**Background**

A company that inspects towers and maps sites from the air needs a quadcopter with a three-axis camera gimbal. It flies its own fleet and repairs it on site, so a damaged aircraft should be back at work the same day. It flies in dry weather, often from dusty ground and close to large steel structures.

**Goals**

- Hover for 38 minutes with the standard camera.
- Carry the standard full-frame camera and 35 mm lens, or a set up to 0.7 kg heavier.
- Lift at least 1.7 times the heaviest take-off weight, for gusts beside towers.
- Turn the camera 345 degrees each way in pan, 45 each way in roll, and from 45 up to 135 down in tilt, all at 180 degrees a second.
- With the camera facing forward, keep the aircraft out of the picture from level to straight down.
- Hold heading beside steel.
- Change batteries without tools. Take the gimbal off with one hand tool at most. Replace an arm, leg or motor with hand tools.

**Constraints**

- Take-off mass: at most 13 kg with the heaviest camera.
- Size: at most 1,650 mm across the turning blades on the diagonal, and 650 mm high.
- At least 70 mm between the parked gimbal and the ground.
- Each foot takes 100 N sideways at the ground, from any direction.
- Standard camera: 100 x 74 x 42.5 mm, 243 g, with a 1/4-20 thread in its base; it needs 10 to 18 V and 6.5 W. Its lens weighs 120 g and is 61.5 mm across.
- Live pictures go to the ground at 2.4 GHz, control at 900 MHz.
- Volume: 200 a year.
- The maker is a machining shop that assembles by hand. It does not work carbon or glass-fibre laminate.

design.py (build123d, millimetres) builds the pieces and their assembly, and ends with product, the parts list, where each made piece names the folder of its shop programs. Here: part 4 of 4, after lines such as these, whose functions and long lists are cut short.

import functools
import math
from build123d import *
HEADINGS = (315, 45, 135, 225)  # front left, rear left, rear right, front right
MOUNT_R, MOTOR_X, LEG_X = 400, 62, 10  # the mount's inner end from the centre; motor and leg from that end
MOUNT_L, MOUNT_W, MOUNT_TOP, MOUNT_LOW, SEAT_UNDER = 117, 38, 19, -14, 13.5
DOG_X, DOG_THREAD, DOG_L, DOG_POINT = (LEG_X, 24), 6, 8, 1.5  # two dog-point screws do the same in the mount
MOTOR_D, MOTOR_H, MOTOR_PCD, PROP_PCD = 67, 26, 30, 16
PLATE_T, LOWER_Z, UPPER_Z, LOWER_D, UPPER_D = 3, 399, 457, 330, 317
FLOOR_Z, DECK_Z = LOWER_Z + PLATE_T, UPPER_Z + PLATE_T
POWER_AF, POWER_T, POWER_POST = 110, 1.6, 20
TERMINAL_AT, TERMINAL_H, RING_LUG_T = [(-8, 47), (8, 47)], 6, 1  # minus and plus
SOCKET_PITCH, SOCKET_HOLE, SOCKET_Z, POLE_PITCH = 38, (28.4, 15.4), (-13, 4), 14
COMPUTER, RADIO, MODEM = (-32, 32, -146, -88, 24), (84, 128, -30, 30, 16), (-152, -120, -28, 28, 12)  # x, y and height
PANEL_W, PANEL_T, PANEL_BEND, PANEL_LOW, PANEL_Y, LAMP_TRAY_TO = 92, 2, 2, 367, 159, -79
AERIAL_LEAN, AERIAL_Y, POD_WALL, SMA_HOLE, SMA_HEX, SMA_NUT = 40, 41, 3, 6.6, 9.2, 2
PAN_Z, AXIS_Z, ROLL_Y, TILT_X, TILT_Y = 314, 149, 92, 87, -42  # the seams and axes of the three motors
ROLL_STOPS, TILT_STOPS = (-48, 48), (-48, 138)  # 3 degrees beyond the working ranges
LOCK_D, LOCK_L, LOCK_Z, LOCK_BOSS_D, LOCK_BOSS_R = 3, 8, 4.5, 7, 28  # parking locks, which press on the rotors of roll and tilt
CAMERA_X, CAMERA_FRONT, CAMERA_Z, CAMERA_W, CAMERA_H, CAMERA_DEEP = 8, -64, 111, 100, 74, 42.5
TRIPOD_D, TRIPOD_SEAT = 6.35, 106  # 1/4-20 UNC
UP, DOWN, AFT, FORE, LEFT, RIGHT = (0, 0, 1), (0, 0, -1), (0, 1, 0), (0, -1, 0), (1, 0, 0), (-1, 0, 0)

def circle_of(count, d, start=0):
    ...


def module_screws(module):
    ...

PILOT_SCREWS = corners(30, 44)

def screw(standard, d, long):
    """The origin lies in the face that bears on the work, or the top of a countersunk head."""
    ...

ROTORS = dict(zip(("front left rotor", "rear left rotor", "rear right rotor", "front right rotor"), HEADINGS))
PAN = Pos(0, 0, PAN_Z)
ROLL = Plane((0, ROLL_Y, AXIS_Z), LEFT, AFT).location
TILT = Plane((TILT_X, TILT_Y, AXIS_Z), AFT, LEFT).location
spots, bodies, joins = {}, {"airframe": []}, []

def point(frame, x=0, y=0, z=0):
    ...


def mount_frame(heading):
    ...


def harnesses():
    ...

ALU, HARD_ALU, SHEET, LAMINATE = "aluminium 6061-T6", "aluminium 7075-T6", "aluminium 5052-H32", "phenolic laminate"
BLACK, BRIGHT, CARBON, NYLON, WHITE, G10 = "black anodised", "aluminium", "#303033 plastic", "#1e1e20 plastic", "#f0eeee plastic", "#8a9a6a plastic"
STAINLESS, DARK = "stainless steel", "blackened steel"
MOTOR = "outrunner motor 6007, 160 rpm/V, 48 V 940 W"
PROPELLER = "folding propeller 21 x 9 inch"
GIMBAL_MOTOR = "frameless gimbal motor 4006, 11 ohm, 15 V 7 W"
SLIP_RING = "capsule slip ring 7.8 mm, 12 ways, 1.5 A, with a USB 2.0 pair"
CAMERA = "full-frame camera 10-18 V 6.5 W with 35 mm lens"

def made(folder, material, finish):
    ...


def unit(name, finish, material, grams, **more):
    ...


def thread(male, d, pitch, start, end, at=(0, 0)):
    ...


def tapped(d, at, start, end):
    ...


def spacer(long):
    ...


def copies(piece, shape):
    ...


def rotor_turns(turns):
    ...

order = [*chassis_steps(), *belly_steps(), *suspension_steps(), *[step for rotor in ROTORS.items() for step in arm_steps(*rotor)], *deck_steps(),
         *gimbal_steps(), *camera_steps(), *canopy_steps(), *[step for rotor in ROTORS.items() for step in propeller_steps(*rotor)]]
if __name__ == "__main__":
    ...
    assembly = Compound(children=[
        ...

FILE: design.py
        *copies("Button screw M3x6", screw("ISO7380", 3, 6)),  # Button screw M3x6
        *copies("Button screw M3x8", screw("ISO7380", 3, 8)),  # Button screw M3x8
        *copies("Button screw M3x10", screw("ISO7380", 3, 10)),  # Button screw M3x10
        *copies("Button screw M3x20", screw("ISO7380", 3, 20)),  # Button screw M3x20
        *copies("Button screw M4x12", screw("ISO7380", 4, 12)),  # Button screw M4x12
        *copies("Button screw M5x6", screw("ISO7380", 5, 6)),  # Button screw M5x6
        *copies("Cap screw M2x5", screw("ISO4762", 2, 5)),  # Cap screw M2x5
        *copies("Cap screw M2x10", screw("ISO4762", 2, 10)),  # Cap screw M2x10
        *copies("Cap screw M2.5x25", screw("ISO4762", 2.5, 25)),  # Cap screw M2.5x25
        *copies("Cap screw M3x8", screw("ISO4762", 3, 8)),  # Cap screw M3x8
        *copies("Cap screw M3x10", screw("ISO4762", 3, 10)),  # Cap screw M3x10
        *copies("Cap screw M3x16", screw("ISO4762", 3, 16)),  # Cap screw M3x16
        *copies("Cap screw M3x20", screw("ISO4762", 3, 20)),  # Cap screw M3x20
        *copies("Cap screw M4x12", screw("ISO4762", 4, 12)),  # Cap screw M4x12
        *copies("Forming screw 2.2x6.5", screw("TAPPING", 2.2, 6.5)),  # Forming screw 2.2x6.5
        *copies("Forming screw 2.9x9.5", screw("TAPPING", 2.9, 9.5)),  # Forming screw 2.9x9.5
        *copies("Forming screw 2.9x16", screw("TAPPING", 2.9, 16)),  # Forming screw 2.9x16
        *copies("Sunk screw M2.5x6", screw("ISO10642", 2.5, 6)),  # Sunk screw M2.5x6
        *copies("Sunk screw M2.5x8", screw("ISO10642", 2.5, 8)),  # Sunk screw M2.5x8
        *copies("Sunk screw M2.5x16", screw("ISO10642", 2.5, 16)),  # Sunk screw M2.5x16
        *copies("Sunk screw M2.5x20", screw("ISO10642", 2.5, 20)),  # Sunk screw M2.5x20
        *copies("Sunk screw M2.5x25", screw("ISO10642", 2.5, 25)),  # Sunk screw M2.5x25
        *copies("Sunk screw M3x10", screw("ISO10642", 3, 10)),  # Sunk screw M3x10
        *copies("Sunk screw M5x20", screw("ISO10642", 5, 20)),  # Sunk screw M5x20
        *copies("Sunk screw M5x30", screw("ISO10642", 5, 30)),  # Sunk screw M5x30
    ])
    product = {
        "name": "Survey quadcopter with three-axis camera gimbal",
        "yearly": 200,
        "pieces": {
            "Lower plate": made("lower_plate", LAMINATE, CARBON),
            "Upper plate": made("upper_plate", LAMINATE, CARBON),
            "Root saddle": made("root_saddle", ALU, BLACK),
            "Root cap": made("root_cap", ALU, BLACK),
            "Arm block": made("arm_block", "PA12", NYLON),
            "Battery deck": made("battery_deck", LAMINATE, G10),
            "Pack stop": made("pack_stop", "PA12", NYLON),
            "Avionics tray": made("avionics_tray", LAMINATE, G10),
            "Receiver mast": made("receiver_mast", "PA12", NYLON),
            "Skirt": made("skirt", "ASA", WHITE),
            "Dome": made("dome", "ASA", WHITE),
            "Dome lug": made("dome_lug", "ASA", WHITE),
            "Arm tube": made("arm_tube", HARD_ALU, BLACK),
            "Leg tube": made("leg_tube", HARD_ALU, "dark grey anodised"),
            "Motor mount": made("motor_mount", ALU, BRIGHT),
            "Leg cap": made("leg_cap", HARD_ALU, BRIGHT),
            "Controller case": made("controller_case", ALU, BRIGHT),
            "Foot": made("foot", "rubber EPDM", "black rubber"),
            "Lamp panel": made("lamp_panel", SHEET, BLACK),
            "Tail panel": made("tail_panel", SHEET, BLACK),
            "Lamp holder": made("lamp_holder", "PA12", NYLON),
            "Radio pod": made("radio_pod", "PA12", NYLON),
            "Modem pod": made("modem_pod", "PA12", NYLON),
            "Hanger": made("hanger", HARD_ALU, BRIGHT),
            "Damper plate": made("damper_plate", LAMINATE, CARBON),
            "Gimbal plate": made("gimbal_plate", LAMINATE, CARBON),
            "Coupling base": made("coupling_base", ALU, BLACK),
            "Coupling lid": made("coupling_lid", ALU, BLACK),
            "Lock ring": made("lock_ring", ALU, BLACK),
            "Coupling plug": made("coupling_plug", ALU, BLACK),
            "Drive hub": made("drive_hub", HARD_ALU, BLACK),
            "Stator carrier": made("stator_carrier", ALU, BLACK),
            "Long hub": made("long_hub", HARD_ALU, BLACK),
            "Long carrier": made("long_carrier", ALU, BLACK),
            "Short spacer": made("short_spacer", HARD_ALU, BRIGHT),
            "Long spacer": made("long_spacer", HARD_ALU, BRIGHT),
            "Shaft nut": made("shaft_nut", ALU, BLACK),
            "Motor cup": made("motor_cup", ALU, BLACK),
            "Cup plate": made("cup_plate", ALU, BLACK),
            "Motor cap": made("motor_cap", ALU, BLACK),
            "Pan housing": made("pan_housing", ALU, BLACK),
            "Roll housing": made("roll_housing", ALU, BLACK),
            "Pan arm": made("pan_arm", ALU, BLACK),
            "Yoke": made("yoke", ALU, BLACK),
            "Tilt arm": made("tilt_arm", ALU, BLACK),
            "Idler arm": made("idler_arm", ALU, BLACK),
            "Tilt clamp": made("tilt_clamp", HARD_ALU, BLACK),
            "Idler clamp": made("idler_clamp", HARD_ALU, BLACK),
            "Cradle post": made("cradle_post", ALU, BLACK),
            "Knurled collar": made("knurled_collar", ALU, BLACK),
            "Lower bar": made("lower_bar", ALU, BLACK),
            "Top bar": made("top_bar", ALU, BLACK),
            "Camera slide": made("camera_slide", ALU, BLACK),
            "Slide jaw": made("slide_jaw", ALU, BLACK),
            "Pan arm cover": made("pan_arm_cover", SHEET, BLACK),
            "Yoke cover": made("yoke_cover", SHEET, BLACK),
            "Sensor cover": made("sensor_cover", "PA12", NYLON),
            "Power board": made("power_board", "FR4", "green plastic"),
            "Lamp board": made("lamp_board", "FR4", "green plastic"),
            "Coupling board": made("coupling_board", "FR4", "green plastic"),
            "Drive board": made("drive_board", "FR4", "green plastic"),
            "Gimbal board": made("gimbal_board", "FR4", "green plastic"),
            "Motor base": unit(MOTOR, BLACK, "aluminium", 24, threads=tapped(3, circle_of(4, MOTOR_PCD, 45), 0, 5.5)),
            "Motor winding": unit(MOTOR, "copper", "copper", 88),
            "Motor bearing": unit(MOTOR, "steel", "steel", 4),
            "Motor bell": unit(MOTOR, BLACK, "aluminium", 60, threads=tapped(3, circle_of(4, PROP_PCD, 45), MOTOR_H, 21)),
            "Propeller hub": unit(PROPELLER, BLACK, "aluminium", 16),
            "Blade CW": unit(PROPELLER, CARBON, "PA6-GF30", 20),
            "Blade CCW": unit(PROPELLER, CARBON, "PA6-GF30", 20),
            "Speed controller": unit("brushless speed controller 12S 40 A, sealed, with 3.5 mm bullet sockets", NYLON, "FR4", 26),
            "Battery pack": unit("lithium battery pack 6S 22.2 V 22 Ah with protection, cell monitor, thermistor and anti-spark AS150U lead", "#39424e plastic", "PVC", 2200),
            "Battery mat": unit("self-adhesive non-slip strip 70 x 12 x 2", "black rubber", "rubber", 2),
            "Stop pad": unit("self-adhesive half-round sponge strip 14 x 7, 28 long", "black foam", "foam", 0.6),
            "Lead bush": unit("push-in bush for a 6.5 mm hole", "black rubber", "rubber", 0.1),
            "Battery strap": unit("hook-and-loop strap 20 mm with buckle", "black fabric", "fabric", 8),
            "Pack socket": unit("AS150U panel plug", NYLON, "PA6", 22, threads=tapped(3, [(-SOCKET_PITCH / 2, 0), (SOCKET_PITCH / 2, 0)], 0, -5)),
            "Board terminal": unit("solder-in screw terminal M5, 85 A", "zinc steel", "brass", 4.5, threads=[thread(False, 5, 0.8, TERMINAL_H, 0.3)]),
            "Flight controller": unit("flight controller 5 V 2.5 W with two supply inputs, gyroscopes, accelerometers and barometer", "dark grey paint", "aluminium", 60, threads=tapped(3, PILOT_SCREWS, 0, 6)),
            "Computer": unit("cased mission computer 9-20 V 10 W", BLACK, "aluminium", 150, threads=tapped(3, module_screws(COMPUTER), 0, 7)),
            "Video radio": unit("video radio 2.4 GHz 7-28 V 6 W", BLACK, "aluminium", 65, threads=tapped(3, module_screws(RADIO), 0, 7)),
            "Control modem": unit("control modem 900 MHz 5 V 4 W", BLACK, "aluminium", 30, threads=tapped(3, module_screws(MODEM), 0, 7)),
            "Satellite receiver": unit("RTK satellite receiver with patch aerial, for moving-baseline heading, 5 V 0.5 W", NYLON, "ABS", 32),
            "Aerial jack": unit("SMA bulkhead jack", "brass", "brass", 3, threads=[thread(True, 6.35, 0.706, -POD_WALL, 8)]),
            "Aerial nut": unit("SMA panel nut 1/4-36", DARK, "brass", 0.4, threads=[thread(False, 6.35, 0.706, 0, SMA_NUT)]),
            "Rod aerial": unit("SMA rod aerial 2.4 GHz", NYLON, "ABS", 8, threads=[thread(False, 6.35, 0.706, 0, 7)]),
            "Blade aerial": unit("SMA tapered aerial 900 MHz", WHITE, "ABS", 14, threads=[thread(False, 6.35, 0.706, 0, 7)]),
            "Lamp lens": unit("panel lens 10 mm, red", "#c0181c plastic", "PC", 1),
            "Arming switch": unit("sealed momentary push button 12 mm, gold contacts, 24 V 0.1 A", BLACK, "aluminium", 6, threads=[thread(True, 12, 0.75, 0, -9)]),
            "Switch nut": unit("panel nut M12 x 0.75", "steel", "brass", 1, threads=[thread(False, 12, 0.75, 0, 2.5)]),
            "Damper": unit("silicone damping ball 17 mm", "#232a78 rubber", "silicone", 2),
            "Damping pad": unit("self-adhesive damping pad 12 x 12 x 5", "grey foam", "foam", 0.3),
            "Cable clip": unit("self-adhesive cable clip for 4 mm", NYLON, "PA6", 0.1),
            "Grommet": unit("grommet for a 14 mm hole", "black rubber", "rubber", 1),
            "Feed grommet": unit("grommet for a 20 mm hole", "black rubber", "rubber", 1.5),
            "Spring contacts": unit("spring contact block, 12 pins, 2 A", NYLON, "PBT-GF30", 2),
            "Contact pads": unit("contact pad block, 12 pads, 2 A, with leads", NYLON, "PBT-GF30", 2),
            "Gimbal stator": unit(GIMBAL_MOTOR, "copper", "steel", 36),
            "Gimbal rotor": unit(GIMBAL_MOTOR, "steel", "steel", 23),
            "Drive bearing outer": {"bought": "BEARING 6801"},
            "Drive bearing inner": {"bought": "BEARING 6801"},
            "Idler bearing outer": {"bought": "BEARING 686"},
            "Idler bearing inner": {"bought": "BEARING 686"},
            "Snap ring": unit("circlip without lugs 21 x 1", DARK, "spring steel", 0.9, flexible=True),
            "Encoder magnet": unit("ring magnet 22 x 17 x 2, magnetised across", "steel", "steel", 2),
            "Slip ring body": unit(SLIP_RING, NYLON, "ABS", 3),
            "Slip ring rotor": unit(SLIP_RING, NYLON, "ABS", 1),
            "Key pin": {"bought": "ISO2338 4x14"},
            "Root pin": {"bought": "ISO2338 4x8"},
            "Roll stop pin": {"bought": "ISO2338 2.5x6"},
            "Set screw": {"bought": "ISO4026 M2.5x4", "finish": DARK},
            "Dog screw": unit("set screw with dog point M6 x 8, ISO 4028", STAINLESS, "steel", 1, threads=[thread(True, DOG_THREAD, 1, DOG_L - DOG_POINT, 0)]),
            "Stud": {"bought": "ISO4026 M3x16", "finish": STAINLESS},
            "Idler pin": {"bought": "ISO2338 6x12"},  # class h8, which slides in its bearing
            "Clamp lever": unit("adjustable clamp lever M3x10", BLACK, "zinc", 7, threads=[thread(True, 3, 0.5, 0, -10)]),
            "Lock screw": unit("thumb screw M3x8 with red knob, nylon tip and locking patch", "#c0181c plastic", "PA6", 1.3, threads=[thread(True, LOCK_D, 0.5, 0, -LOCK_L)]),
            "Jaw ring": {"bought": "ORING 4x2"},
            "Camera": unit(CAMERA, NYLON, "aluminium", 243, threads=[thread(False, TRIPOD_D, 1.27, 0, 6.5, (0, TILT_Y - CAMERA_FRONT))]),
            "Lens": unit(CAMERA, BLACK, "aluminium", 115),
            "Lens glass": unit(CAMERA, "#3a3038 paint", "glass", 5),
            "Camera screw": unit("camera screw 1/4-20 x 10", STAINLESS, "steel", 4, threads=[thread(True, TRIPOD_D, 1.27, 0, -10)]),
            "Pillar": spacer(UPPER_Z - FLOOR_Z),
            "Board post": spacer(POWER_POST),
            "Lamp post": spacer(LOWER_Z - PANEL_LOW - PANEL_T),
            "Lock nut": {"bought": "ISO10511 M3", "finish": STAINLESS},
            "Button screw M3x6": {"bought": "ISO7380 M3x6", "finish": STAINLESS},
            "Button screw M3x8": {"bought": "ISO7380 M3x8", "finish": STAINLESS},
            "Button screw M3x10": {"bought": "ISO7380 M3x10", "finish": STAINLESS},
            "Button screw M3x20": {"bought": "ISO7380 M3x20", "finish": STAINLESS},
            "Button screw M4x12": {"bought": "ISO7380 M4x12", "finish": STAINLESS},
            "Button screw M5x6": {"bought": "ISO7380 M5x6", "finish": STAINLESS},
            "Cap screw M2x5": {"bought": "ISO4762 M2x5", "finish": DARK},
            "Cap screw M2x10": {"bought": "ISO4762 M2x10", "finish": DARK},
            "Cap screw M2.5x25": {"bought": "ISO4762 M2.5x25", "finish": STAINLESS},
            "Cap screw M3x8": {"bought": "ISO4762 M3x8", "finish": STAINLESS},
            "Cap screw M3x10": {"bought": "ISO4762 M3x10", "finish": STAINLESS},
            "Cap screw M3x16": {"bought": "ISO4762 M3x16", "finish": DARK},
            "Cap screw M3x20": {"bought": "ISO4762 M3x20", "finish": STAINLESS},
            "Cap screw M4x12": {"bought": "ISO4762 M4x12 A4-80", "finish": STAINLESS},
            "Forming screw 2.2x6.5": {"bought": "TAPPING 2.2x6.5", "finish": STAINLESS},
            "Forming screw 2.9x9.5": {"bought": "TAPPING 2.9x9.5", "finish": STAINLESS},
            "Forming screw 2.9x16": {"bought": "TAPPING 2.9x16", "finish": STAINLESS},
            "Sunk screw M2.5x6": {"bought": "ISO10642 M2.5x6", "finish": DARK},
            "Sunk screw M2.5x8": {"bought": "ISO10642 M2.5x8", "finish": DARK},
            "Sunk screw M2.5x16": {"bought": "ISO10642 M2.5x16", "finish": STAINLESS},
            "Sunk screw M2.5x20": {"bought": "ISO10642 M2.5x20", "finish": STAINLESS},
            "Sunk screw M2.5x25": {"bought": "ISO10642 M2.5x25", "finish": STAINLESS},

            "Sunk screw M3x10": {"bought": "ISO10642 M3x10", "finish": STAINLESS},
            "Sunk screw M5x20": {"bought": "ISO10642 M5x20", "finish": STAINLESS},
            "Sunk screw M5x30": {"bought": "ISO10642 M5x30", "finish": STAINLESS},
        },
        "bodies": bodies,
        "joins": joins,
        "joints": [
            *[{"name": rotor, "type": "hinge", "on": "airframe", "moves": rotor, "at": point(mount_frame(heading), MOTOR_X, 0, MOUNT_TOP + 10), "axis": UP}
              for rotor, heading in ROTORS.items()],
            {"name": "pan", "type": "hinge", "on": "airframe", "moves": "pan link", "at": point(PAN), "axis": UP, "range": [-345, 345]},
            {"name": "roll", "type": "hinge", "on": "pan link", "moves": "roll link", "at": point(ROLL), "axis": AFT, "range": ROLL_STOPS},
            {"name": "tilt", "type": "hinge", "on": "roll link", "moves": "cradle", "at": point(TILT), "axis": LEFT, "range": TILT_STOPS}],
        "stops": [*[{"joint": "roll", "at": a, "between": ["Roll stop pin-1", "Roll housing-1"]} for a in ROLL_STOPS],
                  *[{"joint": "tilt", "at": a, "between": ["Tilt clamp-1", "Tilt arm-1"]} for a in TILT_STOPS]],
        "drives": [
            *[{"joint": rotor, "by": [f"Motor winding-{k}", f"Motor bell-{k}"], "rated": 0.9, "peak": 1.4, "speed": 36000} for k, rotor in enumerate(ROTORS, 1)],
            *[{"joint": axis, "by": [f"Gimbal stator-{k}", f"Gimbal rotor-{k}"], "rated": 0.15, "peak": 0.25, "speed": 180} for k, axis in enumerate(("pan", "roll", "tilt"), 1)]],
        "tools": [{"on": "Camera slide-1", "at": [0, TILT_Y, AXIS_Z], "payload_kg": 0.7}],  # a camera and lens so much heavier than these, balanced on the slides
        "balances": True,
        "harnesses": harnesses(),
        "order": order,
        "show": [
            {"move": {**rotor_turns(2), "tilt": 90}, "seconds": 1.5, "steady": True},
            {"move": {**rotor_turns(5), "pan": 120, "tilt": 30, "roll": 25}, "seconds": 1.5, "steady": True},
            {"move": {**rotor_turns(9), "pan": -230, "tilt": -25, "roll": -25}, "seconds": 2, "steady": True},
            {"move": {**rotor_turns(12), "pan": 0, "tilt": 0, "roll": 0}, "seconds": 1.5, "steady": True}],
        "spec": {"grams": 11100, "volts": 44.4, "watts": 1500, "run_hours": 0.63,
                 "loads": [{"on": "Motor mount-1", "newtons": 56, "way": UP, "at": point(mount_frame(HEADINGS[0]), MOTOR_X, 0, MOUNT_TOP)}]},  # a rotor at full throttle
    }
